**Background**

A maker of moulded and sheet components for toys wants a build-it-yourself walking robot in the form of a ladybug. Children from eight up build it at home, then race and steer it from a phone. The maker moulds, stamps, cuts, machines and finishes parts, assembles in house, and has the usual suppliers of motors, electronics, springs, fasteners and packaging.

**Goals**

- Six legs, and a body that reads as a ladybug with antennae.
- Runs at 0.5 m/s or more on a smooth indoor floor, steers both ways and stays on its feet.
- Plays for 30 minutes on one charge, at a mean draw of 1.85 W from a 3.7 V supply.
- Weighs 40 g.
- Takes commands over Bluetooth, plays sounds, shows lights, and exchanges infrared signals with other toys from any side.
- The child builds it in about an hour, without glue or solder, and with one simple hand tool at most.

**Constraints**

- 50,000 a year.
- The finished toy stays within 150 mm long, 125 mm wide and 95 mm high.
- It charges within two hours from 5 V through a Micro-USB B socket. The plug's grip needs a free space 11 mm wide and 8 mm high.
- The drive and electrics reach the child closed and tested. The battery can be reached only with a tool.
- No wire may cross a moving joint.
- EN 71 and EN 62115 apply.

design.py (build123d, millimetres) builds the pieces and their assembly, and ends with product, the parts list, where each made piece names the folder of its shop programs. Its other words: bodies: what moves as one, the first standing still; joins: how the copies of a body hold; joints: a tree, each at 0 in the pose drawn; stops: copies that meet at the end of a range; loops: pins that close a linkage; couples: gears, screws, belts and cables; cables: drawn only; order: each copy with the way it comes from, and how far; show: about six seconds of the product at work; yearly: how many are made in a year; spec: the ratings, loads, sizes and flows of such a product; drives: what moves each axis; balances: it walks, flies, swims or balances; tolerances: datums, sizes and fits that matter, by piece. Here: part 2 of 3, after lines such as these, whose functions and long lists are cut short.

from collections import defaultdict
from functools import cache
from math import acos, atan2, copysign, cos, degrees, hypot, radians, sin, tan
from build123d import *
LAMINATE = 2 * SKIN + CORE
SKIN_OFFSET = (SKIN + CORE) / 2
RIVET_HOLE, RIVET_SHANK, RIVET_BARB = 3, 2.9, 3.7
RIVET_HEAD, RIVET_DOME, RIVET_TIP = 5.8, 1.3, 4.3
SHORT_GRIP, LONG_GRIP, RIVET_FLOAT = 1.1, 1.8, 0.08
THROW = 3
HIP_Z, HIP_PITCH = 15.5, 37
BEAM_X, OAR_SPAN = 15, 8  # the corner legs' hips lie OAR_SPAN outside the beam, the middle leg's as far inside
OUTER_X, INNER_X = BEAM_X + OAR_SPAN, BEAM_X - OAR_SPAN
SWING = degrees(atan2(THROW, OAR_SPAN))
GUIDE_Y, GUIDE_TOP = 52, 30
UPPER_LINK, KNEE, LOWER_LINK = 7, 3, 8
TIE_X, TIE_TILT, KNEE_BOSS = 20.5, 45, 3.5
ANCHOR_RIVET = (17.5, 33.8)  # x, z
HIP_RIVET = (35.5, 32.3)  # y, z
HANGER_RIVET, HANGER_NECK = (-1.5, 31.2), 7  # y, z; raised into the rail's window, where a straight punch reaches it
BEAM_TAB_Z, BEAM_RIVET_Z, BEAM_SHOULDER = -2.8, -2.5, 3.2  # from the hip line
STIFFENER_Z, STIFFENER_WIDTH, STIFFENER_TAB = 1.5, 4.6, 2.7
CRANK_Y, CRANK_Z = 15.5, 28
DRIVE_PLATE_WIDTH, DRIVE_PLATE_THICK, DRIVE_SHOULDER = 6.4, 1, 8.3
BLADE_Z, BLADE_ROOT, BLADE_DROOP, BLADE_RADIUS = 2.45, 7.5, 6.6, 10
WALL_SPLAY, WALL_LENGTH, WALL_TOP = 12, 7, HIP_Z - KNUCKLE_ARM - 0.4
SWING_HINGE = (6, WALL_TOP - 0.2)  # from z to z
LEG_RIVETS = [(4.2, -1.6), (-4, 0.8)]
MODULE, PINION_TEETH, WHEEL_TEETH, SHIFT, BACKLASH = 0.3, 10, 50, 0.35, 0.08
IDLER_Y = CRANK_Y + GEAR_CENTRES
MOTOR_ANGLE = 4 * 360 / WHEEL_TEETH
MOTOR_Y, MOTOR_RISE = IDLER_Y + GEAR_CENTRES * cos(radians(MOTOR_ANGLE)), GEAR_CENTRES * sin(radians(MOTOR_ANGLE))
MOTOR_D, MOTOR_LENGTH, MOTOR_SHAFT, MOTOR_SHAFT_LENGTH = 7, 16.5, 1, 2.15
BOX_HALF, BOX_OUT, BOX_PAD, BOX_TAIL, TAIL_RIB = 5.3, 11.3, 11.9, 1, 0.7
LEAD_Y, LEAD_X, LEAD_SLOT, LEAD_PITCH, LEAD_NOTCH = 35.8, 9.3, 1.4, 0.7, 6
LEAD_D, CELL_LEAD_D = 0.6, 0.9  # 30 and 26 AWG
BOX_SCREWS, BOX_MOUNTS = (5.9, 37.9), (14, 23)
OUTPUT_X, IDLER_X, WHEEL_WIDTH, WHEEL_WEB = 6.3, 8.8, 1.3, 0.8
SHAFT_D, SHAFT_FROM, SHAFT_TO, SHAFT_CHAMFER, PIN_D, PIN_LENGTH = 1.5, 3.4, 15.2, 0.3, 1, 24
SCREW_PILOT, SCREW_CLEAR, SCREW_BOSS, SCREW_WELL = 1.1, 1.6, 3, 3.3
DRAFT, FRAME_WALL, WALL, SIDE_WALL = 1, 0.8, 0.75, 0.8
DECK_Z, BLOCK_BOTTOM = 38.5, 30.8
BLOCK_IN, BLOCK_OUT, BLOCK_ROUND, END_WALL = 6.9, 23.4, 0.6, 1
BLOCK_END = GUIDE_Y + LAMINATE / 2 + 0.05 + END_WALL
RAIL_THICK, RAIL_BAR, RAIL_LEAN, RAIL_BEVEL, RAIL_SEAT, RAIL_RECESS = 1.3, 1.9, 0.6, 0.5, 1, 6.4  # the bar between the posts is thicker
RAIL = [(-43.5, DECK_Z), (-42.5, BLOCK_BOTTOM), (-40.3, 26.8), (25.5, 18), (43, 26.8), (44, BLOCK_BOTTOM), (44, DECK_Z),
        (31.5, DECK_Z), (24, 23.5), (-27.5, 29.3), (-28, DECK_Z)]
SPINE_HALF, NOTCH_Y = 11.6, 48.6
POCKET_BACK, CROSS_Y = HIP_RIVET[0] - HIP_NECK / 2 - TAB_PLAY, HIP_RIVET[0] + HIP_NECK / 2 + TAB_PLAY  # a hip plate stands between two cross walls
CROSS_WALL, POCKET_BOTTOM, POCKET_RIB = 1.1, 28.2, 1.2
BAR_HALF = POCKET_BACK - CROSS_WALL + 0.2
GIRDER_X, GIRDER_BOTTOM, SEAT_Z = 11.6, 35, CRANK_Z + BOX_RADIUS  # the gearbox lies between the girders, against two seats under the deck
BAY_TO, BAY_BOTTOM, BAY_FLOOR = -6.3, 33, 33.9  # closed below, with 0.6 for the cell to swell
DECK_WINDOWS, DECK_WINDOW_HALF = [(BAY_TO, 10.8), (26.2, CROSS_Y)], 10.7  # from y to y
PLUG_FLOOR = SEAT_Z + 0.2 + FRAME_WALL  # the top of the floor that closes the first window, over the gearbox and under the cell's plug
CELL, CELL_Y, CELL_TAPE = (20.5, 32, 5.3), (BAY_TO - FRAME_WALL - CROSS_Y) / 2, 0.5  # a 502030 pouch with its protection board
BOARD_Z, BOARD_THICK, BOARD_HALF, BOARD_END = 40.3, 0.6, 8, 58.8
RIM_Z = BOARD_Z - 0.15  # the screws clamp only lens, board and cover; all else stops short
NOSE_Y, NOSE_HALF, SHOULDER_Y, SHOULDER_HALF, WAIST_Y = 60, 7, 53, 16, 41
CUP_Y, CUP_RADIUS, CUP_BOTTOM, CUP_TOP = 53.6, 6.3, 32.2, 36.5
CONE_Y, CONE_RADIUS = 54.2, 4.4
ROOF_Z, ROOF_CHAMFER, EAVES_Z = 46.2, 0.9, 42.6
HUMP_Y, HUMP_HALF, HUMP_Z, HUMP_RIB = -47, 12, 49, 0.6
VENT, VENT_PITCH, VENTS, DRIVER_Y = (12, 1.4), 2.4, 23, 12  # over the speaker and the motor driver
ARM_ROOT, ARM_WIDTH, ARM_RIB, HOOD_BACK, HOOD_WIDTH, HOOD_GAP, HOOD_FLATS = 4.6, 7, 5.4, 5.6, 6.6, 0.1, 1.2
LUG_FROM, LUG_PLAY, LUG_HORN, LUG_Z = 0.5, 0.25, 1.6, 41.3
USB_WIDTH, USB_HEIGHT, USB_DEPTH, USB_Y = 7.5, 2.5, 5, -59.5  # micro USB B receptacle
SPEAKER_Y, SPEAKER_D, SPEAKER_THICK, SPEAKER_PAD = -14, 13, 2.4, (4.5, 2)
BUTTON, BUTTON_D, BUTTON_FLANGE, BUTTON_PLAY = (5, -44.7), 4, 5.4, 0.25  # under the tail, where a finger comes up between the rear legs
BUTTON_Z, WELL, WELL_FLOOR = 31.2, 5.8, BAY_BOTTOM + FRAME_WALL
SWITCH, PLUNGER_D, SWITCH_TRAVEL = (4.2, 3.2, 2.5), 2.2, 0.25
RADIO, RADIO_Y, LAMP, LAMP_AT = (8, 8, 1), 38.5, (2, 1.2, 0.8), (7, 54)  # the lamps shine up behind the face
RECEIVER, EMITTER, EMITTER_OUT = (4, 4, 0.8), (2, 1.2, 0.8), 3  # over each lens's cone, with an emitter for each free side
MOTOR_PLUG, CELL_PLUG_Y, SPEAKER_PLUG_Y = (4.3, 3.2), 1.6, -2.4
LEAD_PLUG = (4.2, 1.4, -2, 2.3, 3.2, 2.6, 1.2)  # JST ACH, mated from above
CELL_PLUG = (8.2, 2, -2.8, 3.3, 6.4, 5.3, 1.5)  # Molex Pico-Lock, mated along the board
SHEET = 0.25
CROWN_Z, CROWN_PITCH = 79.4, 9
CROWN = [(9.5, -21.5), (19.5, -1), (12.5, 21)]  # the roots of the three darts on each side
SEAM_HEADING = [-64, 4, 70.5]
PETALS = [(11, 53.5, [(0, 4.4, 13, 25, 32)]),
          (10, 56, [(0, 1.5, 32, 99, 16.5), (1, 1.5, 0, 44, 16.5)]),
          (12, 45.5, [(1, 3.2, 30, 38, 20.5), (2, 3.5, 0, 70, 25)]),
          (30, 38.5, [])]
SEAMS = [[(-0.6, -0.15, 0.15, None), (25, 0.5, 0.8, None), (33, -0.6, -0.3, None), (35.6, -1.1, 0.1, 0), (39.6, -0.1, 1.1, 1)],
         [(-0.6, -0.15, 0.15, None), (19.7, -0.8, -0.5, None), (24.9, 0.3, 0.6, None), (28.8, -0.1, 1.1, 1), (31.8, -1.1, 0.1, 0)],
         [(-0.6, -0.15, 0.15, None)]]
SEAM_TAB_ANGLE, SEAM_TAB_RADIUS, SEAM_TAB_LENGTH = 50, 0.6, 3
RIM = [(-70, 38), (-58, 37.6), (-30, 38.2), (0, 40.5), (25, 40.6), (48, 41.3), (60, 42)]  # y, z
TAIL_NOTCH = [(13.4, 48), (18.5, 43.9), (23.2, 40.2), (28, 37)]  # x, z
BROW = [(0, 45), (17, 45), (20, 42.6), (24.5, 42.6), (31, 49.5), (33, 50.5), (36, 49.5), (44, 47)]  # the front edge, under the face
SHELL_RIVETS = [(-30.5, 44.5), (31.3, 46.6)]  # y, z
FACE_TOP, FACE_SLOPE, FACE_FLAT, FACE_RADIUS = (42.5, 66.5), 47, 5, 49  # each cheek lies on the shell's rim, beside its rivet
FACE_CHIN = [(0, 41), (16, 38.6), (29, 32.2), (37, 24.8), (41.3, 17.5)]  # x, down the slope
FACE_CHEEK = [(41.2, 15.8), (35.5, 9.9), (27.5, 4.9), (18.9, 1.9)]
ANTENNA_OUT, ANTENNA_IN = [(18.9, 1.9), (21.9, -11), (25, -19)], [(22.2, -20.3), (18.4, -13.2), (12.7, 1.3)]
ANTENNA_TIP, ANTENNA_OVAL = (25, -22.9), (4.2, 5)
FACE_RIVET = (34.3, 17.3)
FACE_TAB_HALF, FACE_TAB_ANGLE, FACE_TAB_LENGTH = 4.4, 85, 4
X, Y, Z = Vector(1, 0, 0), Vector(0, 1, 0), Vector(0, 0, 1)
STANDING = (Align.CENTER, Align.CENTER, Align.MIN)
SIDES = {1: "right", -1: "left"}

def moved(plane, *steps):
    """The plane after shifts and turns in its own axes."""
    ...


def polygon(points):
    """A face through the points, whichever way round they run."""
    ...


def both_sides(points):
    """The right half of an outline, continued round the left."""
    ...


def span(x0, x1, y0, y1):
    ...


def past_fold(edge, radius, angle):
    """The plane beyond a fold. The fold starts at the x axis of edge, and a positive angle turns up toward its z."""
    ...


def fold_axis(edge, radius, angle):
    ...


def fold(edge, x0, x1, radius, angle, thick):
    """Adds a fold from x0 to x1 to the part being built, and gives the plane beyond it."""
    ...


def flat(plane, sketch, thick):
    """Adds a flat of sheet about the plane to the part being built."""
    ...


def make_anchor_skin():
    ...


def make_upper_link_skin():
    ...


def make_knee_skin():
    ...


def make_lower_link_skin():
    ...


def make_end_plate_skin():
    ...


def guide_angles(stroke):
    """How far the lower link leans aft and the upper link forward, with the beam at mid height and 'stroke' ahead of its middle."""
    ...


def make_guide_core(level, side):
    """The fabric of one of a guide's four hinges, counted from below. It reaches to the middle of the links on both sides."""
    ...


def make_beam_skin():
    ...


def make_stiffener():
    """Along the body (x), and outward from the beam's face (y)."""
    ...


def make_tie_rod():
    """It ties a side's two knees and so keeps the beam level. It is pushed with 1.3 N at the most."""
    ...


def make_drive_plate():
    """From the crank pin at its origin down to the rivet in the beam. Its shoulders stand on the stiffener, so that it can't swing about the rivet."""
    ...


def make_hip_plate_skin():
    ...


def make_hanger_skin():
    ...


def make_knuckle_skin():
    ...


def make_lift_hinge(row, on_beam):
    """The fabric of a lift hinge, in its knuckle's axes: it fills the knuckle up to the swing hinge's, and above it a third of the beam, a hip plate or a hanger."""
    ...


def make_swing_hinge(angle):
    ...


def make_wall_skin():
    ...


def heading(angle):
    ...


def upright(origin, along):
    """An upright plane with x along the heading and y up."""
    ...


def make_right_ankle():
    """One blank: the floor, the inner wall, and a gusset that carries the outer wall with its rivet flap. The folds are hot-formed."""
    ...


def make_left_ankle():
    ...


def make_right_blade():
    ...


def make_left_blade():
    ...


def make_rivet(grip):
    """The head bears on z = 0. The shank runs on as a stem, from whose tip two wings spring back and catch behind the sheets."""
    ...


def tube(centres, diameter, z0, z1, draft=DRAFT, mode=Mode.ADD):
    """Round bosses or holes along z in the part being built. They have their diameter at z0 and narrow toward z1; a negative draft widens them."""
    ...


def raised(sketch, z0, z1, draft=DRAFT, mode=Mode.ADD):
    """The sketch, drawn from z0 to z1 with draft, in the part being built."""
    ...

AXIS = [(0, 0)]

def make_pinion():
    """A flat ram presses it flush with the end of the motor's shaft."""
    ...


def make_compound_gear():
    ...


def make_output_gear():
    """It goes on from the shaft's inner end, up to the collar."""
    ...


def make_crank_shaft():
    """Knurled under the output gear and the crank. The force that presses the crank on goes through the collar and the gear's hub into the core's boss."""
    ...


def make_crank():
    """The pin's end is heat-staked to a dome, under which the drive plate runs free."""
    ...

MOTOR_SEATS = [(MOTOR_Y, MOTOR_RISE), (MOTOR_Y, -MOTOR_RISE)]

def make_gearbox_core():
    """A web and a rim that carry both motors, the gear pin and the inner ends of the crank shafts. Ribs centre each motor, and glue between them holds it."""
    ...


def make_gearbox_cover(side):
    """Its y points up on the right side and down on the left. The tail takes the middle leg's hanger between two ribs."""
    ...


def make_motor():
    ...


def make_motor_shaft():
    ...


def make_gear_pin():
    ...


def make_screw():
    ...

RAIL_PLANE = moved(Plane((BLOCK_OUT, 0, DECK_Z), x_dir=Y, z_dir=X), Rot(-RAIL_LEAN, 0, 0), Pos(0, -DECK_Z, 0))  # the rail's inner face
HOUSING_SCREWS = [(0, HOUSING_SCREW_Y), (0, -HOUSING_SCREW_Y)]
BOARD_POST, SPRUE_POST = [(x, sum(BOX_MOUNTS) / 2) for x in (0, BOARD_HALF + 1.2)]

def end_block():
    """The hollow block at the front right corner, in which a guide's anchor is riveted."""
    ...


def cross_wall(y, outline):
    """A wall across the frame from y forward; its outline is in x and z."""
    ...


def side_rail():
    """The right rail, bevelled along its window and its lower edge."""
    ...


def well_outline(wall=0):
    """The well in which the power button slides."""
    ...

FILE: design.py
def make_frame():
    """Two girders and two cross walls round the cell's bay and the gearbox, four end blocks for the guides, and two side rails for the hip plates."""
    under, spine, rib_in, rib_out = DECK_Z - FRAME_WALL, GIRDER_X + FRAME_WALL, BLOCK_OUT - POCKET_RIB, BLOCK_OUT + 0.5
    with BuildPart() as frame:
        add(end_block())
        raised(span(0, SPINE_HALF, 0, NOTCH_Y), DECK_Z, under, 0)
        add(cross_wall(CROSS_Y, [(0, DECK_Z), (0, BAY_BOTTOM), (spine - 4, BAY_BOTTOM), (spine, 32.5), (rib_in - 3, 32.5), (rib_in, POCKET_BOTTOM), (rib_out, POCKET_BOTTOM), (rib_out, DECK_Z)]))
        add(cross_wall(POCKET_BACK - CROSS_WALL, [(SPINE_HALF - 0.1, DECK_Z), (SPINE_HALF - 0.1, 35.2), (rib_in - 4, 34.5), (rib_in, POCKET_BOTTOM), (rib_out, POCKET_BOTTOM), (rib_out, DECK_Z)]))
        mirror(about=Plane.XZ)
        raised(span(SPINE_HALF - FRAME_WALL, SPINE_HALF + 0.1, -WAIST_Y, WAIST_Y), DECK_Z, RIM_Z, RAIL_LEAN)  # meets the clear cover's edge
        raised(span(GIRDER_X - 0.1, spine, BAY_TO - 2, CROSS_Y + 0.5), DECK_Z, GIRDER_BOTTOM, RAIL_LEAN)
        add(side_rail())
        extrude(RAIL_PLANE * (polygon(RAIL) & span(-BAR_HALF, BAR_HALF, 0, DECK_Z)), RAIL_BAR - RAIL_THICK, dir=-RAIL_PLANE.z_dir)
        for y, _ in SHELL_RIVETS:
            edge = ARM_WIDTH / 2 + LUG_PLAY
            lug = [(LUG_FROM, under), (LUG_FROM, RIM_Z), (edge, RIM_Z), (edge, LUG_Z), (edge + LUG_HORN, LUG_Z), (edge + LUG_HORN + 0.5, under)]
            extrude(RAIL_PLANE * polygon([(y + copysign(along, y), z) for along, z in lug]), RAIL_THICK, dir=RAIL_PLANE.z_dir)  # backs a shell arm from below and from its end of the body
        with Locations(*[moved(RAIL_PLANE, Pos(way * HIP_RIVET[0], HIP_RIVET[1], RAIL_SEAT)) for way in (1, -1)]):
            Cylinder(RIVET_HOLE / 2, 2 * RAIL_SEAT + 0.2, mode=Mode.SUBTRACT)
            Cone(RAIL_RECESS / 2, RAIL_RECESS / 2 + RAIL_THICK, RAIL_THICK, align=STANDING, mode=Mode.SUBTRACT)
        mirror(about=Plane.YZ)
        raised(span(-SPINE_HALF, SPINE_HALF, -CROSS_Y - 0.5, BAY_TO), DECK_Z, BAY_BOTTOM, RAIL_LEAN)
        raised(span(FRAME_WALL - SPINE_HALF, SPINE_HALF - FRAME_WALL, -CROSS_Y, BAY_TO - FRAME_WALL), DECK_Z, BAY_FLOOR, RAIL_LEAN, Mode.SUBTRACT)
        raised(span(-BOARD_HALF, BOARD_HALF, -WAIST_Y, -CROSS_Y), DECK_Z, RIM_Z, RAIL_LEAN)  # backs the board
        raised(span(-LEAD_NOTCH / 2, LEAD_NOTCH / 2, BAY_TO - 2, BAY_TO + 2), DECK_Z, PLUG_FLOOR, 0, Mode.SUBTRACT)  # for the cell's leads
        for y0, y1 in DECK_WINDOWS:
            raised(span(-DECK_WINDOW_HALF, DECK_WINDOW_HALF, y0, y1), DECK_Z, under, 0, Mode.SUBTRACT)
        raised(span(-SPINE_HALF, SPINE_HALF, BAY_TO - FRAME_WALL / 2, DECK_WINDOWS[0][1] + FRAME_WALL), PLUG_FLOOR, PLUG_FLOOR - FRAME_WALL, 0)
        for y in BOX_MOUNTS:
            raised(Pos(0, y) * polygon(both_sides([(1.5, 3.2), (GIRDER_X + 0.4, 0.5), (GIRDER_X + 0.4, -0.5), (1.5, -3.2)])), DECK_Z, SEAT_Z, 0)
        tube(HOUSING_SCREWS, SCREW_BOSS, DECK_Z, RIM_Z)  # these locate the lenses
        tube(HOUSING_SCREWS, SCREW_BOSS, DECK_Z, DECK_Z - 2)
        tube(HOUSING_SCREWS, SCREW_PILOT, BOARD_Z, DECK_Z - 2, 0, Mode.SUBTRACT)
        raised(well_outline(FRAME_WALL), DECK_Z, BAY_BOTTOM, RAIL_LEAN)
        raised(well_outline(), DECK_Z, WELL_FLOOR, RAIL_LEAN, Mode.SUBTRACT)
        tube([BUTTON], BUTTON_D + 0.4, BAY_BOTTOM, WELL_FLOOR, 0, Mode.SUBTRACT)
        tube([(0, y) for y in BOX_MOUNTS], SCREW_CLEAR, DECK_Z, SEAT_Z, 0, Mode.SUBTRACT)
        tube([BOARD_POST], 1.6, DECK_Z, RIM_Z)
        tube([SPRUE_POST], 1.6, DECK_Z, LUG_Z)
    return frame.part


def housing_outline(inset=0):
    quarter = [(NOSE_HALF, NOSE_Y), (SHOULDER_HALF, SHOULDER_Y), (SHOULDER_HALF, SHOULDER_Y - 5), (SPINE_HALF, WAIST_Y)]
    with BuildSketch() as outline:
        add(polygon(both_sides(quarter + [(x, -y) for x, y in quarter[::-1]])))
        if inset:
            offset(amount=-inset, kind=Kind.INTERSECTION)
    return outline.sketch


def cup_outline(inset=0):
    radius, back = CUP_RADIUS - inset, NOTCH_Y + 0.2 + inset
    with BuildSketch() as outline:
        with BuildLine():
            Polyline((-radius, CUP_Y), (-radius, back), (radius, back), (radius, CUP_Y))
            ThreePointArc((radius, CUP_Y), (0, CUP_Y + radius), (-radius, CUP_Y))
        make_face()
    return outline.sketch


def make_lens():
    """The clear tray under each end of the board. Its bump is solid round a hollow cone of 45 degrees, whose face totally reflects level infrared light
    up to the receiver, and the three emitters' light outward."""
    end = span(-20, 20, WAIST_Y + 0.2, NOSE_Y)
    with BuildPart() as lens:
        raised(housing_outline() & end, DECK_Z, RIM_Z, 0)
        raised(housing_outline(SIDE_WALL) & end, DECK_Z + WALL, BOARD_Z, 0, Mode.SUBTRACT)
        raised(cup_outline(), DECK_Z, CUP_BOTTOM, 4)
        fillet(lens.edges().group_by(Axis.Z)[0], 0.6)
        raised(cup_outline(SIDE_WALL), DECK_Z + WALL, CUP_TOP, 4, Mode.SUBTRACT)
        tube([(0, CONE_Y)], 2 * CONE_RADIUS, CUP_BOTTOM, CUP_TOP - WALL, 45, Mode.SUBTRACT)
        for side in SIDES:
            raised(span(side * 3, side * (SPINE_HALF - 1), WAIST_Y + 1.4, NOTCH_Y - 0.8), DECK_Z, DECK_Z + WALL, 0, Mode.SUBTRACT)  # the deck closes these
        tube(HOUSING_SCREWS[:1], SCREW_BOSS + 0.2 + 2 * SIDE_WALL, DECK_Z + WALL, BOARD_Z, 0)
        tube(HOUSING_SCREWS[:1], SCREW_BOSS + 0.2, DECK_Z, BOARD_Z, 0, Mode.SUBTRACT)
    return lens.part


def roofed(inset):
    """The clear cover's body, or with inset the room in it."""
    with BuildPart() as body:
        raised(housing_outline(SIDE_WALL if inset else 0), BOARD_Z, ROOF_Z - inset)
        chamfer(body.edges().group_by(Axis.Z)[-1], ROOF_CHAMFER - 0.45 * inset)
        eaves, rise = SPINE_HALF - 1.4 * inset, ROOF_Z - EAVES_Z + 1
        for side in (1, -1):
            slope = polygon([(side * (eaves + 1), EAVES_Z - 1), (side * (eaves + 1), EAVES_Z + rise), (side * (eaves - rise), EAVES_Z + rise)])
            extrude(Plane.XZ * slope, WAIST_Y - 2 + inset, both=True, mode=Mode.SUBTRACT)
        with BuildSketch() as hump:
            add(polygon(both_sides([(NOSE_HALF, -NOSE_Y), (SHOULDER_HALF, -SHOULDER_Y), (HUMP_HALF, HUMP_Y)])))
            offset(amount=-ROOF_CHAMFER - 0.3 - 0.5 * inset, kind=Kind.INTERSECTION)
        raised(hump.sketch, ROOF_Z - inset, HUMP_Z - inset, 40)
    return body.part


def hood_plan(seat):
    """The floor's plane under a shell rivet, with x down the shell's slope."""
    return Plane((seat.origin.X, seat.origin.Y, 0), x_dir=(seat.z_dir.X, seat.z_dir.Y, 0), z_dir=Z)


def arm(seat):
    """A strap with a rib, both largest over the frame's rail."""
    root, top, tip, y = SPINE_HALF - 0.5, BOARD_Z + ARM_RIB, seat.origin.X - 3, seat.origin.Y
    aft, fore = [[(root, y + way * ARM_ROOT / 2), (BLOCK_OUT, y + way * ARM_WIDTH / 2), (BLOCK_OUT + RAIL_THICK, y + way * ARM_WIDTH / 2),
                  tuple(hood_plan(seat).from_local_coords((1 - HOOD_BACK, way * (HOOD_WIDTH / 2 - 0.1))))[:2]] for way in (-1, 1)]
    with BuildPart() as body:
        raised(span(root, tip, y - 0.45, y + 0.45), BOARD_Z, top, 0.6)
        extrude(Plane.XZ.offset(-y) * polygon([(root, BOARD_Z), (tip, BOARD_Z), (tip, EAVES_Z + 1), (BLOCK_OUT, top), (root, EAVES_Z)]), 1, both=True, mode=Mode.INTERSECT)
        raised(polygon(aft + fore[::-1]), BOARD_Z, BOARD_Z + WALL, 0)
    return body.part


def hood(seat, inset=0):
    """The wedge at the end of a shell arm, whose slope lies under the shell; with inset, the room in it."""
    side = SIDE_WALL if inset else 0
    with BuildPart() as body:
        with BuildSketch() as outline:
            add(span(side - HOOD_BACK, 12, side - HOOD_WIDTH / 2, HOOD_WIDTH / 2 - side))
        raised(hood_plan(seat) * outline.sketch, BOARD_Z, seat.origin.Z + 2.4 - inset)
        split(bisect_by=seat.offset(-HOOD_GAP - inset), keep=Keep.BOTTOM)
    return body.part


SCREW_SEAT_Z = BOARD_Z + BOARD_THICK + WALL
SPEAKER_Z, BUTTON_FLANGE_Z = BOARD_Z + BOARD_THICK + SPEAKER_PAD[1] + SPEAKER_THICK, WELL_FLOOR + BUTTON_PLAY


def hood_hole(seat):
    """A rivet's hole, square to the hood's slope, so that the barbs catch at any turn. Two short flats at its sides let it draw upright."""
    with BuildPart() as hole:
        with BuildSketch(seat.offset(-HOOD_GAP - WALL / 2)):
            Circle(RIVET_HOLE / 2)
            Rectangle(RIVET_HOLE, HOOD_FLATS)
        extrude(amount=WALL / 2 + 0.05, both=True)
    return hole.part


def cover_inside():
    """The rooms under the clear cover: its own, the notch for the socket, and those in the four hoods."""
    with BuildPart() as notch:
        raised(span(-USB_WIDTH / 2 - 0.6, USB_WIDTH / 2 + 0.6, -NOSE_Y - 1, -NOSE_Y + 1.5), BOARD_Z, BOARD_Z + BOARD_THICK + USB_HEIGHT + 0.5, 4)
    hoods = [hood(seat, WALL) for seat in shell_seats()]
    return [roofed(WALL), notch.part, *hoods, *[room.mirror(Plane.YZ) for room in hoods]]


def make_clear_cover():
    """The lid of the module, with four arms for the shell's rivets. The arms are."""
    board_top = BOARD_Z + BOARD_THICK
    with BuildPart() as cover:
        for seat in shell_seats():
            add([arm(seat), hood(seat)])
            add(hood_hole(seat), mode=Mode.SUBTRACT)
        mirror(about=Plane.YZ)
        add(roofed(0))
        add(cover_inside(), mode=Mode.SUBTRACT)
        tube(HOUSING_SCREWS, SCREW_WELL + 2 * WALL, ROOF_Z, board_top)
        tube(HOUSING_SCREWS, SCREW_WELL, ROOF_Z, SCREW_SEAT_Z, DRAFT, Mode.SUBTRACT)
        tube(HOUSING_SCREWS, SCREW_CLEAR, board_top, ROOF_Z, 0, Mode.SUBTRACT)
        with Locations((0, 0, ROOF_Z)), GridLocations(0, VENT_PITCH, 1, VENTS):
            Box(*VENT, 2 * WALL, mode=Mode.SUBTRACT)
        extrude(Plane.YZ * polygon([(1.5 - NOSE_Y, ROOF_Z - 0.1), (2.6 - NOSE_Y, HUMP_Z), (4 - NOSE_Y, HUMP_Z)]), HUMP_RIB / 2, both=True)
    return cover.part


def make_button():
    """Its cap hangs through the floor of the frame's well, its flange lies with play over that floor, and four fins guide it and reach the switch."""
    flange, top = BUTTON_FLANGE_Z, BOARD_Z - SWITCH[2]
    with BuildPart() as button:
        tube(AXIS, BUTTON_D, flange, BUTTON_Z)
        fillet(button.edges().group_by(Axis.Z)[0], 0.5)
        tube(AXIS, BUTTON_FLANGE, flange, flange + 0.9, 0)
        for turn in (0, 90):
            raised(Rot(0, 0, turn) * span(0.1 - BUTTON_FLANGE / 2, BUTTON_FLANGE / 2 - 0.1, -0.6, 0.6), flange + 0.9, top, 0.6)
    return button.part


def board_outline():
    quarter = [(NOSE_HALF - 0.5, BOARD_END), (SHOULDER_HALF - 3, SHOULDER_Y + 0.8), (SHOULDER_HALF - 3, SHOULDER_Y - 1.5), (BOARD_HALF, SHOULDER_Y - 4)]
    with BuildSketch() as outline:
        add(polygon(both_sides(quarter + [(x, -y) for x, y in quarter[::-1]])))
        fillet(outline.vertices(), 1)
    return outline.sketch


BOARD_HOLE = 2.2


def make_board():
    with BuildPart() as board:
        raised(board_outline(), 0, BOARD_THICK, 0)
        tube(HOUSING_SCREWS, BOARD_HOLE, 0, BOARD_THICK, 0, Mode.SUBTRACT)
    return board.part


def make_usb_socket():
    """Micro USB B: the mouth is 6.9 x 1.85 and faces -y."""
    def section(width, height):
        return Plane.XZ * Pos(0, USB_HEIGHT / 2) * polygon(both_sides([(width / 2, height / 2), (width / 2, -height / 2 + 0.8), (width / 2 - 0.8, -height / 2)]))
    with BuildPart() as socket:
        extrude(section(USB_WIDTH, USB_HEIGHT), USB_DEPTH, dir=Y)
        extrude(section(6.9, 1.85), 3.6, dir=Y, mode=Mode.SUBTRACT)
        with Locations((0, 2.2, USB_HEIGHT / 2 + 0.3)):
            Box(5, 3, 0.6)
    return socket.part


def make_switch():
    with BuildPart() as switch:
        Box(SWITCH[0], SWITCH[1], SWITCH[2] - 0.8, align=STANDING)
        tube(AXIS, PLUNGER_D + 0.1, 0.5, SWITCH[2], 0, Mode.SUBTRACT)
    return switch.part


def make_switch_plunger():
    with BuildPart() as plunger:
        tube(AXIS, PLUNGER_D, 0.5 + SWITCH_TRAVEL, SWITCH[2], 0)
    return plunger.part


def make_chip(size):
    """A flat part that stands on the board."""
    with BuildPart() as chip:
        Box(*size, align=STANDING)
    return chip.part


def make_plug(size):
    """The housing on the leads' ends, with a key along one side. The leads leave toward y."""
    _, high, back, _, width, end, _ = size
    with BuildPart() as plug:
        raised(span(-width / 2, width / 2, back + 0.8, end), 0.2, min(high, 1.7), 0)
        raised(span(0, width / 2 + 0.2, 0, 1 if size is LEAD_PLUG else end), 0.6, min(high, 1.7), 0)
    return plug.part


def make_socket(size):
    width, high, back, mouth, *_ = size
    with BuildPart() as socket:
        raised(span(-width / 2, width / 2, back, mouth), 0, high, 0)
        add(make_plug(size), mode=Mode.SUBTRACT)
    return socket.part


def make_speaker():
    with BuildPart() as speaker:
        tube(AXIS, SPEAKER_D, 0, -1.4, 0)
        tube(AXIS, 8, -1.4, -SPEAKER_THICK, 0)
        tube(AXIS, SPEAKER_D - 2, 0, -0.3, 0, Mode.SUBTRACT)
    return speaker.part


def make_speaker_pad():
    with BuildPart() as pad:
        tube(AXIS, SPEAKER_PAD[0], 0, SPEAKER_PAD[1], 0)
    return pad.part


def make_cell():
    with BuildPart() as cell:
        Box(*CELL, align=STANDING)
        fillet(cell.edges().filter_by(Axis.Y), 1.5)
    return cell.part


def make_cell_tape():
    with BuildPart() as tape:
        with BuildSketch():
            RectangleRounded(CELL[0] - 6, CELL[1] - 8, 1)
        extrude(amount=CELL_TAPE)
    return tape.part


# ================================================================ shell and face
CROWN_PLANE = moved(Plane(CROWN_Z * Z), Rot(-CROWN_PITCH, 0, 0))
DARTS = [CROWN_PLANE.from_local_coords(point) for point in CROWN]
FACE_PLANE = moved(Plane((0, *FACE_TOP)), Rot(-FACE_SLOPE, 0, 0))  # y runs down the slope
REACH = 70


def curl(edge, radius, angle):
    """The face that turns down from the x axis of edge."""
    line = Edge.make_line(edge.from_local_coords((-REACH, 0)), edge.from_local_coords((REACH, 0)))
    return Face.revolve(line, angle, fold_axis(edge, radius, -angle))


def on_seam(dart, along, across):
    """A point in plan, along the seam from its root and across it toward the front."""
    point = DARTS[dart] + heading(SEAM_HEADING[dart]) * along + heading(SEAM_HEADING[dart] + 90) * across
    return point.X, point.Y


def seam_edge(dart, ahead):
    """The stepped edge of the petal behind a seam (ahead 0) or ahead of it (1), in plan."""
    rows, points = SEAMS[dart], []
    for k, row in enumerate(rows):
        if k:
            clear = 0.1 if (row[1 + ahead] < rows[k - 1][1 + ahead]) == bool(ahead) else -0.1
            points += [on_seam(dart, row[0] + clear, rows[k - 1][1 + ahead]), on_seam(dart, row[0] + clear, row[1 + ahead])]
        else:
            points.append(on_seam(dart, row[0], row[1 + ahead]))
    return points + [on_seam(dart, REACH, rows[-1][1 + ahead])]


def column(points):
    return Solid.extrude((Pos(0, 0, 20) * polygon(points)).face(), REACH * Z)


@cache
def petal(index):
    """The untrimmed faces of a petal on the right side, and the plane of the flat land beside each seam."""
    radius, angle, wings = PETALS[index]
    left = lambda point: Vector(-point.X, point.Y, point.Z)
    rear, front = ([left(DARTS[0])] + DARTS + [left(DARTS[2])])[index:index + 2]
    edge = Plane(rear, x_dir=rear - front, z_dir=CROWN_PLANE.z_dir)
    slope = past_fold(edge, radius, -angle)
    middle, faces, lands = slope * span(-REACH, REACH, 0, REACH), [curl(edge, radius, angle)], {}
    for dart, margin, lean, wing_radius, wing_angle in wings:
        way, across = 1 if dart < index else -1, heading(SEAM_HEADING[dart] + 90)
        start = (DARTS[dart] - slope.origin).dot(across) / slope.x_dir.dot(across) + way * margin
        wing = moved(slope, Pos(start, 0, 0), Rot(0, 0, -way * (90 - lean)))
        lands[dart] = past_fold(wing, wing_radius, -wing_angle)
        middle = middle - wing * span(-2 * REACH, 2 * REACH, 0, 2 * REACH)
        faces += [curl(wing, wing_radius, wing_angle), lands[dart] * span(-REACH, REACH, 0, 30)]
    return faces + [middle], lands


def petal_room(index):
    """The room that a petal takes, seen from above."""
    behind = seam_edge(index - 1, 1) if index else [(0, DARTS[0].Y + 0.6), (0, -2 * REACH)]
    ahead = seam_edge(index, 0) if index < 3 else [(0, DARTS[2].Y - 0.6), (0, 2 * REACH)]
    return column(behind + ahead[::-1])


@cache
def shell_faces():
    """The inside of the shell's right half, trimmed to its rim."""
    with BuildPart() as kept:
        with BuildSketch(Plane.YZ):
            with BuildLine():
                Spline(*RIM)
                Polyline(RIM[-1], (RIM[-1][0], 90), (RIM[0][0], 90), RIM[0])
            make_face()
        extrude(amount=REACH)
        with BuildSketch(Plane.XZ.offset(50)):
            with BuildLine():
                Spline(*TAIL_NOTCH)
                Polyline(TAIL_NOTCH[-1], (-1, TAIL_NOTCH[-1][1]), (-1, TAIL_NOTCH[0][1]), TAIL_NOTCH[0])
            make_face()
        extrude(amount=30, mode=Mode.SUBTRACT)
        add(column(BROW + [(BROW[-1][0], REACH), (0, REACH)]), mode=Mode.SUBTRACT)
    faces = []
    for index in range(len(PETALS)):
        room = petal_room(index) & kept.part
        faces += [piece for face in petal(index)[0] if (trimmed := face & room) for piece in trimmed.faces()]
    crown = CROWN_PLANE * polygon([(0, CROWN[0][1]), *CROWN, (0, CROWN[2][1])])
    for dart in range(3):
        crown = crown - column([on_seam(dart, along, across) for along, across in ((-0.6, -0.15), (5, -0.15), (5, 0.15), (-0.6, 0.15))])
    return faces + crown.faces()


def seat_on(faces, start, way):
    """The plane that touches the faces where a line meets them; z points out, and x is level."""
    point, normal = next(hit for face in faces for hit in face.find_intersection_points(Axis(start, way)))
    normal = normal if normal.Z > 0 else -normal
    return Plane(point, x_dir=Z.cross(normal), z_dir=normal)


@cache
def shell_seats():
    return [seat_on(shell_faces(), (0, y, z), X) for y, z in SHELL_RIVETS]


def face_wing():
    return moved(FACE_PLANE, Pos(FACE_FLAT, 0, 0), Rot(0, 0, -90))


@cache
def face_seat():
    return seat_on([curl(face_wing(), FACE_RADIUS, 50)], FACE_PLANE.from_local_coords(FACE_RIVET), FACE_PLANE.z_dir)


def face_tab_edge():
    return moved(FACE_PLANE, Pos(0, -0.5, SHEET / 2), Rot(0, 0, 180))


def thickened(faces):
    skin = Shell(faces)
    top = max(skin.faces(), key=lambda face: face.area)
    return Solid.thicken(skin, SHEET if top.normal_at().Z > 0 else -SHEET)


def make_shell():
    """One blank: a crown and six petals. The darts between them close, and at the lower ends of all but the front pair each petal's tab dives under its neighbour."""
    with BuildPart() as shell:
        add(thickened(shell_faces()))
        for dart, rows in enumerate(SEAMS[:2]):
            for k, (start, *edges, owner) in enumerate(rows):
                if owner is None:
                    continue
                land = petal(dart + owner)[1][dart]
                stop = rows[k + 1][0] if k + 1 < len(rows) else start + 2.4
                ends = [land.intersect(Axis((*on_seam(dart, along, edges[owner]), 0), Z)) for along in (start + 0.45, stop - 0.35)]
                along = (ends[0] - ends[1]) * (1 if owner else -1)
                edge = Plane((ends[0] + ends[1]) / 2, x_dir=along, z_dir=land.z_dir).offset(SHEET / 2)
                half = along.length / 2
                flat(edge, span(-half, half, -0.1, 0), SHEET)
                tab = fold(edge, -half, half, SEAM_TAB_RADIUS, -SEAM_TAB_ANGLE, SHEET)
                flat(tab, polygon(both_sides([(half, 0), (half, 1), (half + 0.8, 1.6), (half - 0.4, SEAM_TAB_LENGTH)])), SHEET)
        with Locations(*shell_seats()):
            Cylinder(RIVET_HOLE / 2, 2, mode=Mode.SUBTRACT)
        with Locations(seat_on(shell_faces(), face_seat().origin, face_seat().z_dir)):
            Cylinder(RIVET_HOLE / 2 + 0.05, 2, mode=Mode.SUBTRACT)
        tab = past_fold(face_tab_edge(), SEAM_TAB_RADIUS, -FACE_TAB_ANGLE)
        with Locations(tab):
            Box(2 * FACE_TAB_HALF + 0.4, 4 * FACE_TAB_LENGTH, 1, mode=Mode.SUBTRACT)
        mirror(about=Plane.YZ)
    return shell.part


def make_face_mask():
    """The face and both antennae, curved round the shell's front, with a tab that enters the shell."""
    with BuildSketch() as outline:
        with BuildLine():
            Spline(*FACE_CHIN, tangents=[(1, 0), (0.35, -1)])
            Line(FACE_CHIN[-1], FACE_CHEEK[0])
            Spline(*FACE_CHEEK)
            ThreePointArc(*ANTENNA_OUT)
            Line(ANTENNA_OUT[-1], ANTENNA_IN[0])
            ThreePointArc(*ANTENNA_IN)
            Polyline(ANTENNA_IN[-1], (FACE_TAB_HALF, 0.9), (FACE_TAB_HALF, -0.5), (0, -0.5), FACE_CHIN[0])
        make_face()
        with Locations(ANTENNA_TIP):
            Ellipse(*ANTENNA_OVAL, rotation=20)
    room = extrude(FACE_PLANE.offset(1) * outline.sketch, 25, dir=-FACE_PLANE.z_dir)
    surfaces = [FACE_PLANE * span(0, FACE_FLAT, -REACH, REACH), curl(face_wing(), FACE_RADIUS, 50)]
    with BuildPart() as face:
        add(thickened([piece for surface in surfaces for piece in (surface & room).faces()]))
        with Locations(face_seat()):
            Cylinder(RIVET_HOLE / 2, 2, mode=Mode.SUBTRACT)
        tab = fold(face_tab_edge(), -FACE_TAB_HALF, 0, SEAM_TAB_RADIUS, -FACE_TAB_ANGLE, SHEET)
        flat(tab, polygon([(0, 0), (-FACE_TAB_HALF, 0), (-FACE_TAB_HALF, FACE_TAB_LENGTH - 1), (1 - FACE_TAB_HALF, FACE_TAB_LENGTH), (0, FACE_TAB_LENGTH)]), SHEET)
        mirror(about=Plane.YZ)
    return face.part


# ================================================================ layout
PLACES, BODIES = defaultdict(list), defaultdict(list, frame=[])
JOINS, JOINTS, STOPS, LOOPS, COUPLES, DRIVES = [], [], [], [], [], []
GUIDE_HINGES, ROWS = ["bottom", "lower knee", "upper knee", "top"], {1: "front", 0: "middle", -1: "rear"}


def put(piece, place, body="frame"):
    """Places a copy of the piece on a body, and gives the copy's name."""
    PLACES[piece].append(place.location if isinstance(place, Plane) else place)
    BODIES[body].append(copy := f"{piece}-{len(PLACES[piece])}")
    return copy


def skins(piece, plane, body):
    return [put(piece, plane.offset(way * SKIN_OFFSET), body) for way in (1, -1)]


def join(how, copy, *others):
    JOINS.extend([copy, other, how] for other in others)


def hinge(name, on, moves, at, axis, **more):
    JOINTS.append({"name": name, "type": "hinge", "on": on, "moves": moves, "at": list(at), "axis": list(axis), **more})


def pin(first, second, axis, *points):
    """Closes a loop."""
    LOOPS.extend({"between": [first, second], "at": list(at), "axis": list(axis)} for at in points)


def step(copies, way=None, travel=30):
    copies = [copies] if isinstance(copies, str) else list(copies)
    return {"put": copies, "from": list(way), "travel": travel} if way else {"put": copies}


def one_by_one(copies, way, travel=30):
    return [step(copy, way, travel) for copy in copies]


def group(name, steps, way, travel):
    return [{"group": name, "steps": steps}, step("@" + name, way, travel)]


def lay_guide(side, end, stroke):
    """Five panels in a chain from the beam's end up to the frame. Gives the steps that laminate it, its skins and its anchor's body."""
    name = f"{SIDES[side]} {'front' if end > 0 else 'rear'}"
    lower, upper = guide_angles(stroke)
    bodies = [f"{SIDES[side]} beam" if end > 0 else f"{name} end plate", f"{name} lower link", f"{SIDES[side]} knees",
              f"{name} upper link", "frame" if end > 0 else f"{name} anchor"]
    plane = upright((0, end * GUIDE_Y + stroke, HIP_Z), side * X)
    panels, cores = [skins("End plate skin", plane, bodies[0])], []
    for level, (length, turn, piece) in enumerate([(0, lower, "Lower link skin"), (LOWER_LINK, -lower, "Knee skin"), (KNEE, -upper, "Upper link skin"), (UPPER_LINK, upper, "Anchor skin")]):
        line = moved(plane, Pos(0, length, 0))
        plane = moved(line, Rot(side * turn, 0, 0))
        panels.append(skins(piece, plane, bodies[level + 1]))
        core = put(f"{SIDES[side].title()} {GUIDE_HINGES[level]} hinge", line, bodies[(0, 1, 3, 4)[level]])
        join("glue", core, *panels[-2], *panels[-1])
        cores.append(core)
        on, moves = (bodies[level], bodies[level + 1]) if end < 0 and level > 1 else (bodies[level + 1], bodies[level])
        hinge(f"{name} {GUIDE_HINGES[level]} hinge", on, moves, line.from_local_coords((BEAM_X, 0)), X, flexes=core)
    return [step(pair[0] for pair in panels), *one_by_one(cores, side * Y, 12), step((pair[1] for pair in panels), side * Y, 12)], panels, bodies[4]

def lay_leg(side, row, stroke, beam, layers):
    """An oar between two universal joints, one on the beam and one on a plate that is riveted to the module.
    Adds its skins and fabric to the layers of its side's laminate, and gives the steps that fit its blade, and its hip's rivet."""
    name = f"{SIDES[side]} {ROWS[row]}"
    leg, mount = f"{name} leg", f"{name} hip plate"
    swing = degrees(atan2(-stroke if row else stroke, OAR_SPAN))
    on_beam = Vector(side * BEAM_X, row * HIP_PITCH + stroke, HIP_Z)
    on_module = Vector(side * (OUTER_X if row else INNER_X), row * HIP_PITCH, HIP_Z)
    outer = on_module if row else on_beam
    place = Pos(outer.X, outer.Y) * Rot(0, 0, side * swing)
    blade, ankle = put(f"{SIDES[side].title()} blade", place, leg), put(f"{SIDES[side].title()} ankle", place, leg)
    rivets = [put("Short rivet", place * Pos(side * u, v, BLADE_Z) * Rot(180, 0, 0), leg) for u, v in LEG_RIVETS]
    plates = skins("Hip plate skin" if row else "Hanger skin", upright(on_module, (row or 1) * Y), mount)
    layers[on_module.X * side, 0].append(plates[side * (row or 1) < 0])
    layers[on_module.X * side, 3].append(plates[side * (row or 1) > 0])
    layers[outer.X * side, 4].append(ankle)
    for rivet in rivets:
        join("snap", rivet, ankle)
    strips, walls, knuckles, lifts = [], [], [], []
    for hip, carrier, carriers in ((on_beam, f"{SIDES[side]} beam", beam), (on_module, mount, plates)):
        way = 1 if hip is outer else -1
        knuckle = f"{name} {'outer' if way > 0 else 'inner'} knuckle"
        bend = WALL_SPLAY + way * swing
        along = Vector(side * sin(radians(bend)), -way * cos(radians(bend)), 0)
        walls.append(put("Wall skin", upright((hip.X, hip.Y, 0), along).offset(-side * SKIN_OFFSET), leg))
        knuckles.append(skins("Knuckle skin", upright(hip, way * Y), knuckle))
        lifts.append(put(f"{ROWS[row].title()} {'beam' if hip is on_beam else 'hip'} hinge", upright(hip, way * Y), carrier))
        toward = X * (1 if along.X > 0 else -1)
        strips.append(put("Bent swing hinge" if abs(bend) > SWING else "Straight swing hinge",
                          Plane((hip.X, hip.Y, sum(SWING_HINGE) / 2), x_dir=(-way * Y).cross(toward), z_dir=toward), knuckle))
        join("glue", lifts[-1], *knuckles[-1], *carriers)
        join("glue", strips[-1], *knuckles[-1], walls[-1], ankle)
        join("glue", walls[-1], ankle)  # through the weave and round its edge
        for layer, copy in ((0, knuckles[-1][side * way < 0]), (1, lifts[-1]), (2, strips[-1]), (3, knuckles[-1][side * way > 0]), (0 if way > 0 else 3, walls[-1])):
            layers[hip.X * side, layer].append(copy)
        chain = [(carrier, knuckle), (knuckle, leg)] if hip is on_beam else [(knuckle, carrier), (leg, knuckle)]
        hinge(f"{knuckle} lift", *chain[0], hip, Y, flexes=lifts[-1])
        hinge(f"{knuckle} swing", *chain[1], hip, Z, flexes=strips[-1])
    if row:
        seat = moved(RAIL_PLANE, Pos(row * HIP_RIVET[0], HIP_RIVET[1], RAIL_SEAT))
        seat = Plane(Vector(side * seat.origin.X, seat.origin.Y, seat.origin.Z), x_dir=Y, z_dir=(side * seat.z_dir.X, 0, seat.z_dir.Z))
    else:
        seat = Plane((side * (INNER_X + LAMINATE / 2), *HANGER_RIVET), x_dir=Y, z_dir=side * X)
    pin("frame", mount, X, seat.origin, seat.offset(-LONG_GRIP - RIVET_TIP).origin)
    rivet = put("Long rivet", seat.offset(RIVET_FLOAT), mount if row else "frame")
    join("snap", rivet, plates[side * row > 0] if row else f"{SIDES[side].title()} gearbox cover-1")
    return [step(blade, -Z, 10), step(rivets, -Z, 8)], rivet


def crank_pin(side):
    """The middle of the drive plate's eye."""
    return Vector(side * (BEAM_X + (LAMINATE + DRIVE_PLATE_THICK) / 2 + 0.05), CRANK_Y - side * THROW, CRANK_Z)


def lay_linkage(side):
    """One side's beam, guides and legs. Gives the steps that build it and hang it on the module."""
    name, stroke = SIDES[side], -side * THROW
    body, middle = f"{name} beam", Vector(side * BEAM_X, stroke, HIP_Z)
    beam = skins("Beam skin", upright(middle, Y), body)
    stiffener = put("Stiffener", Plane(middle + (side * LAMINATE / 2, 0, STIFFENER_Z), x_dir=Y, z_dir=-side * Z), body)
    plate_rivet = put("Long rivet", Plane(middle + (-side * LAMINATE / 2, CRANK_Y, BEAM_RIVET_Z), x_dir=Z, z_dir=-side * X), body)
    lean = radians(guide_angles(stroke)[0])
    knee = Vector(side * TIE_X, stroke - LOWER_LINK * sin(lean), HIP_Z + LOWER_LINK * cos(lean) + KNEE / 2)
    tie = put("Tie rod", Plane(knee, x_dir=-side * Y, z_dir=(-side * sin(radians(TIE_TILT)), 0, cos(radians(TIE_TILT)))), f"{name} knees")
    join("snap", plate_rivet, f"Drive plate-{1 if side > 0 else 2}")
    pin(body, f"{name} crank", X, crank_pin(side))
    layers = defaultdict(list, {(BEAM_X, 0): [beam[side < 0]], (BEAM_X, 3): [beam[side > 0]]})  # skins, lift hinges, swing hinges, skins, ankles
    blades, hip_rivets = zip(*[lay_leg(side, row, stroke, beam, layers) for row in ROWS])
    steps, anchor_rivets = [], []
    for x, layer in sorted(layers, key=lambda key: (-key[0], key[1])):  # face on face, from the outer hips inward
        steps += one_by_one(layers[x, layer], -side * X, 20) if layer == 1 else [step(layers[x, layer], -side * X, 20)]
    steps += [*sum(blades, []), step(stiffener, side * X, 10)]
    for end in (1, -1):
        laminating, panels, anchor = lay_guide(side, end, stroke)
        steps += group(f"{name} {'front' if end > 0 else 'rear'} guide", laminating, end * Y, 20)
        seat = Plane((side * ANCHOR_RIVET[0], end * (BLOCK_END + RIVET_FLOAT), ANCHOR_RIVET[1]), x_dir=X, z_dir=end * Y)
        anchor_rivets.append((put("Long rivet", seat, anchor), end * Y))
        join("snap", anchor_rivets[-1][0], panels[4][side * end < 0])
        if end > 0:
            steps.append(step(tie, -Y, 10))
            join("snap", panels[0][side > 0], stiffener, *beam)
        else:
            pin("frame", anchor, Y, seat.origin, seat.offset(-LONG_GRIP - RIVET_TIP).origin)
            pin(body, f"{name} rear end plate", Y, middle + (0, -GUIDE_Y, BEAM_TAB_Z), middle + (side * (LAMINATE / 2 + STIFFENER_TAB), -GUIDE_Y, STIFFENER_Z))
        join("snap", tie, panels[2][side * end > 0])
    return [*group(f"{name} linkage", steps, -Z, 45), step(plate_rivet, -side * X, 15),
            *[step(rivet, way, 12) for rivet, way in anchor_rivets], step(hip_rivets, side * X, 40)]


def lay_gearbox():
    """Two trains of 10 to 50 teeth twice, one on each side of the core. Gives the steps that build it."""
    planes = {side: Plane((0, 0, CRANK_Z), x_dir=Y, z_dir=side * X) for side in SIDES}
    core, gear_pin = put("Gearbox core", planes[1]), put("Gear pin", moved(planes[1], Pos(IDLER_Y, 0, -PIN_LENGTH / 2)))
    join("press", gear_pin, core)
    motors, trains = [], []
    for side, plane in planes.items():
        name, out = SIDES[side], side * X
        at_motor = moved(plane, Pos(*MOTOR_SEATS[0]), Rot(0, 0, MOTOR_ANGLE))
        at_idler = moved(plane, Pos(IDLER_Y, 0), Rot(0, 0, 180 / PINION_TEETH))
        at_crank = moved(plane, Pos(CRANK_Y, 0), Rot(0, 0, 90 + 90 * side))
        motor, rotor, pinion = put("Motor", at_motor), put("Motor shaft", at_motor, f"{name} rotor"), put("Pinion", at_motor, f"{name} rotor")
        compound = put("Compound gear", at_idler, f"{name} compound gear")
        shaft, wheel, crank = [put(piece, at_crank, f"{name} crank") for piece in ("Crank shaft", "Output gear", "Crank")]
        cover, plate = put(f"{name.title()} gearbox cover", plane), put("Drive plate", upright(crank_pin(side), Y), f"{name} beam")
        screws = [put("Screw", moved(plane, Pos(y, 0, BOX_PAD))) for y in BOX_SCREWS]
        join("glue", motor, core)
        join("press", pinion, rotor)
        join("press", shaft, wheel, crank)
        for body, at in (("crank", at_crank), ("compound gear", at_idler), ("rotor", at_motor)):
            hinge(f"{name} {body}", "frame", f"{name} {body}", at.from_local_coords((0, 0, IDLER_X)), -X)
        COUPLES.append({"follows": f"{name} compound gear", "drive": f"{name} crank", "ratio": -WHEEL_TEETH / PINION_TEETH, "between": [compound, wheel]})
        COUPLES.append({"follows": f"{name} rotor", "drive": f"{name} compound gear", "ratio": -WHEEL_TEETH / PINION_TEETH, "between": [pinion, compound]})
        DRIVES.append({"joint": f"{name} crank", "by": [motor, rotor], "rated": 0.005, "peak": 0.015, "speed": 7200})
        motors += group(f"{name} motor", [step([motor, rotor]), step(pinion, out, 5)], out, 25)
        trains += [*group(f"{name} output", [step(shaft), step(wheel, -out, 12)], out, 20), step(compound, out, 10), step(cover, out, 15),
                   step(screws, out, 10), step(crank, out, 10), step(plate, out, 10)]
    return [step(core), step(gear_pin, X), *motors, *trains]


# A motor's leads come up on the other side, where its back is.
MOTOR_SOCKETS = {side: Pos(-side * MOTOR_PLUG[0], MOTOR_PLUG[1], BOARD_Z + BOARD_THICK) * Rot(0, 0, 90 * side) for side in SIDES}
SPEAKER_SOCKET, CELL_SOCKET = Pos(0, SPEAKER_PLUG_Y, BOARD_Z + BOARD_THICK) * Rot(0, 0, 180), Pos(0, CELL_PLUG_Y, BOARD_Z) * Rot(180, 0, 0)


def lay_module():
    """The frame with all that the maker screws to it."""
    board_top = BOARD_Z + BOARD_THICK
    frame = put("Frame", Pos())
    gearbox = group("gearbox", lay_gearbox(), -Z, 30)
    mounts = [put("Screw", Pos(0, y, DECK_Z)) for y in BOX_MOUNTS]
    tape, cell = put("Cell tape", Pos(0, CELL_Y, BOARD_Z - CELL_TAPE)), put("Cell", Pos(0, CELL_Y, BOARD_Z - CELL_TAPE - CELL[2]))
    lenses = [put("Lens", Rot(0, 0, turn)) for turn in (0, 180)]
    board = put("Board", Pos(0, 0, BOARD_Z))
    under = Pos(*BUTTON, BOARD_Z) * Rot(180, 0, 90)
    socket, switch = put("USB socket", Pos(0, USB_Y, board_top)), put("Power switch", under)
    pad, speaker = put("Speaker pad", Pos(0, SPEAKER_Y, board_top)), put("Speaker", Pos(0, SPEAKER_Y, SPEAKER_Z))
    radio = put("Radio", Pos(0, RADIO_Y, board_top))
    lamps = [put("Lamp", Pos(side * LAMP_AT[0], LAMP_AT[1], board_top)) for side in SIDES]
    infrared = [put("Infrared receiver", Pos(0, end * CONE_Y, BOARD_Z) * Rot(180, 0, 0)) for end in (1, -1)]
    for end in (1, -1):
        for x, y, turn in ((EMITTER_OUT, 0, 90), (-EMITTER_OUT, 0, 90), (0, EMITTER_OUT, 0)):
            infrared.append(put("Infrared emitter", Pos(x, end * (CONE_Y + y), BOARD_Z) * Rot(180, 0, turn)))
    plunger, button = put("Switch plunger", under, "power button"), put("Power button", Pos(*BUTTON), "power button")
    sockets, plugs = [[put(piece, place) for place in (*MOTOR_SOCKETS.values(), SPEAKER_SOCKET)] for piece in ("Lead socket", "Lead plug")]
    cell_socket, cell_plug = put("Cell socket", CELL_SOCKET), put("Cell plug", CELL_SOCKET)
    cover = put("Clear cover", Pos())
    screws = [put("Screw", Pos(x, y, SCREW_SEAT_Z)) for x, y in HOUSING_SCREWS]
    join("glue", tape, board, cell)
    join("solder", board, socket, switch, cell_socket, *sockets, radio, *lamps, *infrared)
    join("glue", pad, board, speaker)
    JOINTS.append({"name": "power button", "type": "slide", "on": "frame", "moves": "power button", "at": [*BUTTON, WELL_FLOOR], "axis": list(Z),
                   "range": [-BUTTON_PLAY, SWITCH_TRAVEL], "holds_by": [plunger, switch]})  # through its play the button sinks without the plunger
    STOPS.extend({"joint": "power button", "at": at, "between": pair} for at, pair in ((-BUTTON_PLAY, [button, frame]), (SWITCH_TRAVEL, [plunger, switch])))
    return [step(frame), *gearbox, step(mounts, Z, 10), step(button, Z, 15), step(lenses, Z, 15),
            *group("board", [step(board), step([socket, *sockets, radio, *lamps], Z, 5), step([switch, plunger, *infrared], -Z, 5), step(cell_socket, -Z, 5), step(pad, Z, 5),
                             step(speaker, Z, 5), step(cell_plug, -Y, 8), step(tape, -Z, 5), step(cell, -Z, 5)], Z, 15),
            step(plugs, Z, 10), step(cover, Z, 15), step(screws, Z, 15)], cover


def lay_shell(cover):
    shell, face = put("Shell", Pos()), put("Face", Pos())

    def rivets(piece, seats, into):
        steps = []
        for seat in seats:
            for side in SIDES:
                origin, normal = [Vector(side * v.X, v.Y, v.Z) for v in (seat.offset(SHEET).origin, seat.z_dir)]
                rivet = put(piece, Plane(origin, x_dir=Z.cross(normal), z_dir=normal))
                join("snap", rivet, into)
                steps.append(step(rivet, normal, 10))
        return steps

    tab = past_fold(face_tab_edge(), SEAM_TAB_RADIUS, -FACE_TAB_ANGLE)
    return [*group("dome", [step(shell), step(face, -tab.y_dir, 30), *rivets("Long rivet", [face_seat()], shell)], Z, 50),
            *rivets("Short rivet", shell_seats(), cover)]


def lead(colour, *way, d=LEAD_D):
    """A wire through points, each with its heading."""
    return {"d": d, "finish": f"{colour} plastic", "through": [["frame", list(at), list(Vector(along).normalized())] for at, along in way]}


def into_plug(place, size, pole):
    """The point at which a lead enters a plug, pole pitches from its middle, and its heading."""
    plug = Plane(place)
    return plug.from_local_coords((pole * size[6], size[5], size[1] / 2)), -plug.y_dir


def lay_leads():
    """A motor's pair leaves its back inside the other side's cover, climbs in front of the gear guard, through that cover's slot and beside the board,
    and lies in a slack bow over it, long enough to be plugged in from above."""
    over, leads = BOARD_Z + BOARD_THICK + LEAD_PLUG[1] / 2, []
    for way, colour in ((1, "red"), (-1, "black")):
        for side in SIDES:
            out, z, x = -side, CRANK_Z + side * MOTOR_RISE, LEAD_X + way * LEAD_PITCH / 2
            back, riser = (out * MOTOR_LENGTH / 2, LEAD_Y - 0.9, z - way * LEAD_PITCH), out * (x + 0.6)
            leads.append(lead(colour, (back, out * X), *[((riser, LEAD_Y - 0.1, z + 2.6), Z), ((riser, LEAD_Y - 0.1, CRANK_Z + MOTOR_RISE), Z)][:2 if side < 0 else 1],
                              ((out * x, LEAD_Y, DECK_Z), Z), ((out * x, LEAD_Y - 5, over + 0.6), -Y), ((out * (x - 4), DRIVER_Y + 6, over + 1.8), -Y),
                              ((out * x, MOTOR_PLUG[1] + 4, over), -Y), into_plug(MOTOR_SOCKETS[side], LEAD_PLUG, out * way / 2)))
        leads.append(lead(colour, ((way * LEAD_PLUG[6] / 2, SPEAKER_Y + SPEAKER_D / 2 - 1.5, SPEAKER_Z - 1.4), -Z), into_plug(SPEAKER_SOCKET, LEAD_PLUG, -way / 2)))
    for pole, colour in ((1, "red"), (0, "yellow"), (-1, "black")):
        leads.append(lead(colour, ((pole * CELL_PLUG[6], CELL_Y + CELL[1] / 2, BOARD_Z - 1.5), Y), into_plug(CELL_SOCKET, CELL_PLUG, pole), d=CELL_LEAD_D))
    return leads


MODULE_STEPS, COVER = lay_module()
ORDER = MODULE_STEPS + lay_linkage(1) + lay_linkage(-1) + lay_shell(COVER)

if __name__ == "__main__":
    def copies(piece, shape):
        return [place * shape for place in PLACES[piece]]

    assembly = Compound(children=[
        *copies("Frame", make_frame()),  # Frame
        *copies("Gearbox core", make_gearbox_core()),  # Gearbox core
        *copies("Right gearbox cover", make_gearbox_cover(1)),  # Right gearbox cover
        *copies("Left gearbox cover", make_gearbox_cover(-1)),  # Left gearbox cover
        *copies("Motor", make_motor()),  # Motor
        *copies("Motor shaft", make_motor_shaft()),  # Motor shaft
        *copies("Pinion", make_pinion()),  # Pinion
        *copies("Compound gear", make_compound_gear()),  # Compound gear
        *copies("Output gear", make_output_gear()),  # Output gear
        *copies("Crank shaft", make_crank_shaft()),  # Crank shaft
        *copies("Crank", make_crank()),  # Crank
        *copies("Gear pin", make_gear_pin()),  # Gear pin
        *copies("Screw", make_screw()),  # Screw
        *copies("Cell", make_cell()),  # Cell
        *copies("Cell tape", make_cell_tape()),  # Cell tape
        *copies("Lens", make_lens()),  # Lens
        *copies("Board", make_board()),  # Board
        *copies("USB socket", make_usb_socket()),  # USB socket
        *copies("Power switch", make_switch()),  # Power switch
        *copies("Switch plunger", make_switch_plunger()),  # Switch plunger
        *copies("Lead socket", make_socket(LEAD_PLUG)),  # Lead socket
        *copies("Lead plug", make_plug(LEAD_PLUG)),  # Lead plug
        *copies("Cell socket", make_socket(CELL_PLUG)),  # Cell socket
        *copies("Cell plug", make_plug(CELL_PLUG)),  # Cell plug
        *copies("Speaker", make_speaker()),  # Speaker
        *copies("Speaker pad", make_speaker_pad()),  # Speaker pad
        *copies("Radio", make_chip(RADIO)),  # Radio
        *copies("Lamp", make_chip(LAMP)),  # Lamp
        *copies("Infrared receiver", make_chip(RECEIVER)),  # Infrared receiver
        *copies("Infrared emitter", make_chip(EMITTER)),  # Infrared emitter
        *copies("Power button", make_button()),  # Power button
        *copies("Clear cover", make_clear_cover()),  # Clear cover
        *copies("Anchor skin", make_anchor_skin()),  # Anchor skin
        *copies("Upper link skin", make_upper_link_skin()),  # Upper link skin
        *copies("Knee skin", make_knee_skin()),  # Knee skin
        *copies("Lower link skin", make_lower_link_skin()),  # Lower link skin
        *copies("End plate skin", make_end_plate_skin()),  # End plate skin
        *copies("Right bottom hinge", make_guide_core(0, 1)),  # Right bottom hinge
        *copies("Right lower knee hinge", make_guide_core(1, 1)),  # Right lower knee hinge
        *copies("Right upper knee hinge", make_guide_core(2, 1)),  # Right upper knee hinge
        *copies("Right top hinge", make_guide_core(3, 1)),  # Right top hinge
        *copies("Left bottom hinge", make_guide_core(0, -1)),  # Left bottom hinge
        *copies("Left lower knee hinge", make_guide_core(1, -1)),  # Left lower knee hinge
        *copies("Left upper knee hinge", make_guide_core(2, -1)),  # Left upper knee hinge
        *copies("Left top hinge", make_guide_core(3, -1)),  # Left top hinge
        *copies("Beam skin", make_beam_skin()),  # Beam skin
        *copies("Stiffener", make_stiffener()),  # Stiffener
        *copies("Tie rod", make_tie_rod()),  # Tie rod
        *copies("Drive plate", make_drive_plate()),  # Drive plate
        *copies("Hip plate skin", make_hip_plate_skin()),  # Hip plate skin
        *copies("Hanger skin", make_hanger_skin()),  # Hanger skin
        *copies("Knuckle skin", make_knuckle_skin()),  # Knuckle skin
        *copies("Wall skin", make_wall_skin()),  # Wall skin
        *copies("Front beam hinge", make_lift_hinge(1, True)),  # Front beam hinge
        *copies("Middle beam hinge", make_lift_hinge(0, True)),  # Middle beam hinge
        *copies("Rear beam hinge", make_lift_hinge(-1, True)),  # Rear beam hinge
        *copies("Front hip hinge", make_lift_hinge(1, False)),  # Front hip hinge
        *copies("Middle hip hinge", make_lift_hinge(0, False)),  # Middle hip hinge
        *copies("Rear hip hinge", make_lift_hinge(-1, False)),  # Rear hip hinge
        *copies("Bent swing hinge", make_swing_hinge(SWING + WALL_SPLAY)),  # Bent swing hinge
        *copies("Straight swing hinge", make_swing_hinge(SWING - WALL_SPLAY)),  # Straight swing hinge
        *copies("Right ankle", make_right_ankle()),  # Right ankle
        *copies("Left ankle", make_left_ankle()),  # Left ankle
        *copies("Right blade", make_right_blade()),  # Right blade
        *copies("Left blade", make_left_blade()),  # Left blade
        *copies("Short rivet", make_rivet(SHORT_GRIP)),  # Short rivet
        *copies("Long rivet", make_rivet(LONG_GRIP)),  # Long rivet
        *copies("Shell", make_shell()),  # Shell
        *copies("Face", make_face_mask()),  # Face
    ])


def made(folder, material, finish, **more):
    return {"folder": folder, "material": material, "finish": finish, **more}


def laminate(folder, **more):
    return made(folder, "PET", "black plastic", **more)


def fabric(folder):
    return made(folder, "fabric", "#55524c fabric")


product = {
    "name": "Fold-together six-legged ladybug walking robot toy",
    "yearly": 50000,
    "pieces": {
        "Frame": made("frame", "PP", "#1b1b1d plastic"),
        "Gearbox core": made("gearbox_core", "PA6", "#1b1b1d plastic"),
        "Right gearbox cover": made("right_gearbox_cover", "PA6", "#1b1b1d plastic"),
        "Left gearbox cover": made("left_gearbox_cover", "PA6", "#1b1b1d plastic"),
        "Motor": {"bought": "coreless DC motor 7 x 16, 3.7 V, 1.5 W, 45000 rpm, knurled shaft", "material": "mild steel S235", "finish": "chrome", "grams": 2.5},
        "Motor shaft": {"bought": "coreless DC motor 7 x 16, 3.7 V, 1.5 W, 45000 rpm, knurled shaft", "material": "stainless steel 420", "finish": "chrome", "grams": 0.1},
        "Pinion": made("pinion", "acetal (POM)", "white plastic"),
        "Compound gear": made("compound_gear", "PA6", "#e8e2cf plastic"),
        "Output gear": made("output_gear", "acetal (POM)", "white plastic"),
        "Crank shaft": made("crank_shaft", "cold-heading steel C10C", "zinc steel"),
        "Crank": made("crank", "acetal (POM)", "#1b1b1d plastic", set=True),
        "Gear pin": {"bought": "ISO2338 1x24"},
        "Screw": {"bought": "TAPPING 1.4x5"},
        "Cell": {"bought": "high-rate lithium polymer cell 502030, 3.7 V, 0.25 Ah, 10C lasting, with protection circuit and thermistor", "finish": "silver paint", "grams": 5.5},
        "Cell tape": made("cell_tape", "foam", "dark grey foam"),
        "Lens": made("lens", "PP", "clear"),
        "Board": made("board", "FR4", "white"),
        "USB socket": {"bought": "micro USB B receptacle, surface mount", "material": "stainless steel 304", "finish": "chrome", "grams": 0.2},
        "Power switch": {"bought": "tactile switch 4.2 x 3.2 x 2.5, surface mount", "finish": "dark grey plastic", "grams": 0.05},
        "Switch plunger": {"bought": "tactile switch 4.2 x 3.2 x 2.5, surface mount", "finish": "black plastic", "grams": 0.01},
        **{name: {"bought": "JST ACH connector, 2 ways, 2 A", "finish": "#e8e2cf plastic", "grams": 0.02} for name in ("Lead socket", "Lead plug")},
        **{name: {"bought": "Molex Pico-Lock 1.5 connector, 3 ways, 3 A", "finish": "black plastic", "grams": 0.06} for name in ("Cell socket", "Cell plug")},
        "Speaker pad": made("speaker_pad", "foam", "dark grey foam"),
        "Speaker": {"bought": "film cone speaker 13 mm, 32 ohm, 0.3 W", "finish": "dark grey plastic", "grams": 0.7},
        "Radio": {"bought": "Bluetooth Low Energy module 8 x 8 x 1 with controller and antenna, surface mount", "finish": "dark grey plastic", "grams": 0.15},
        "Lamp": {"bought": "white LED 2 x 1.2 x 0.8, surface mount", "finish": "white plastic", "grams": 0.01},
        "Infrared receiver": {"bought": "infrared receiver 4 x 4 x 0.8, 38 kHz, surface mount", "finish": "black plastic", "grams": 0.03},
        "Infrared emitter": {"bought": "infrared LED 2 x 1.2 x 0.8, surface mount", "finish": "black plastic", "grams": 0.01},
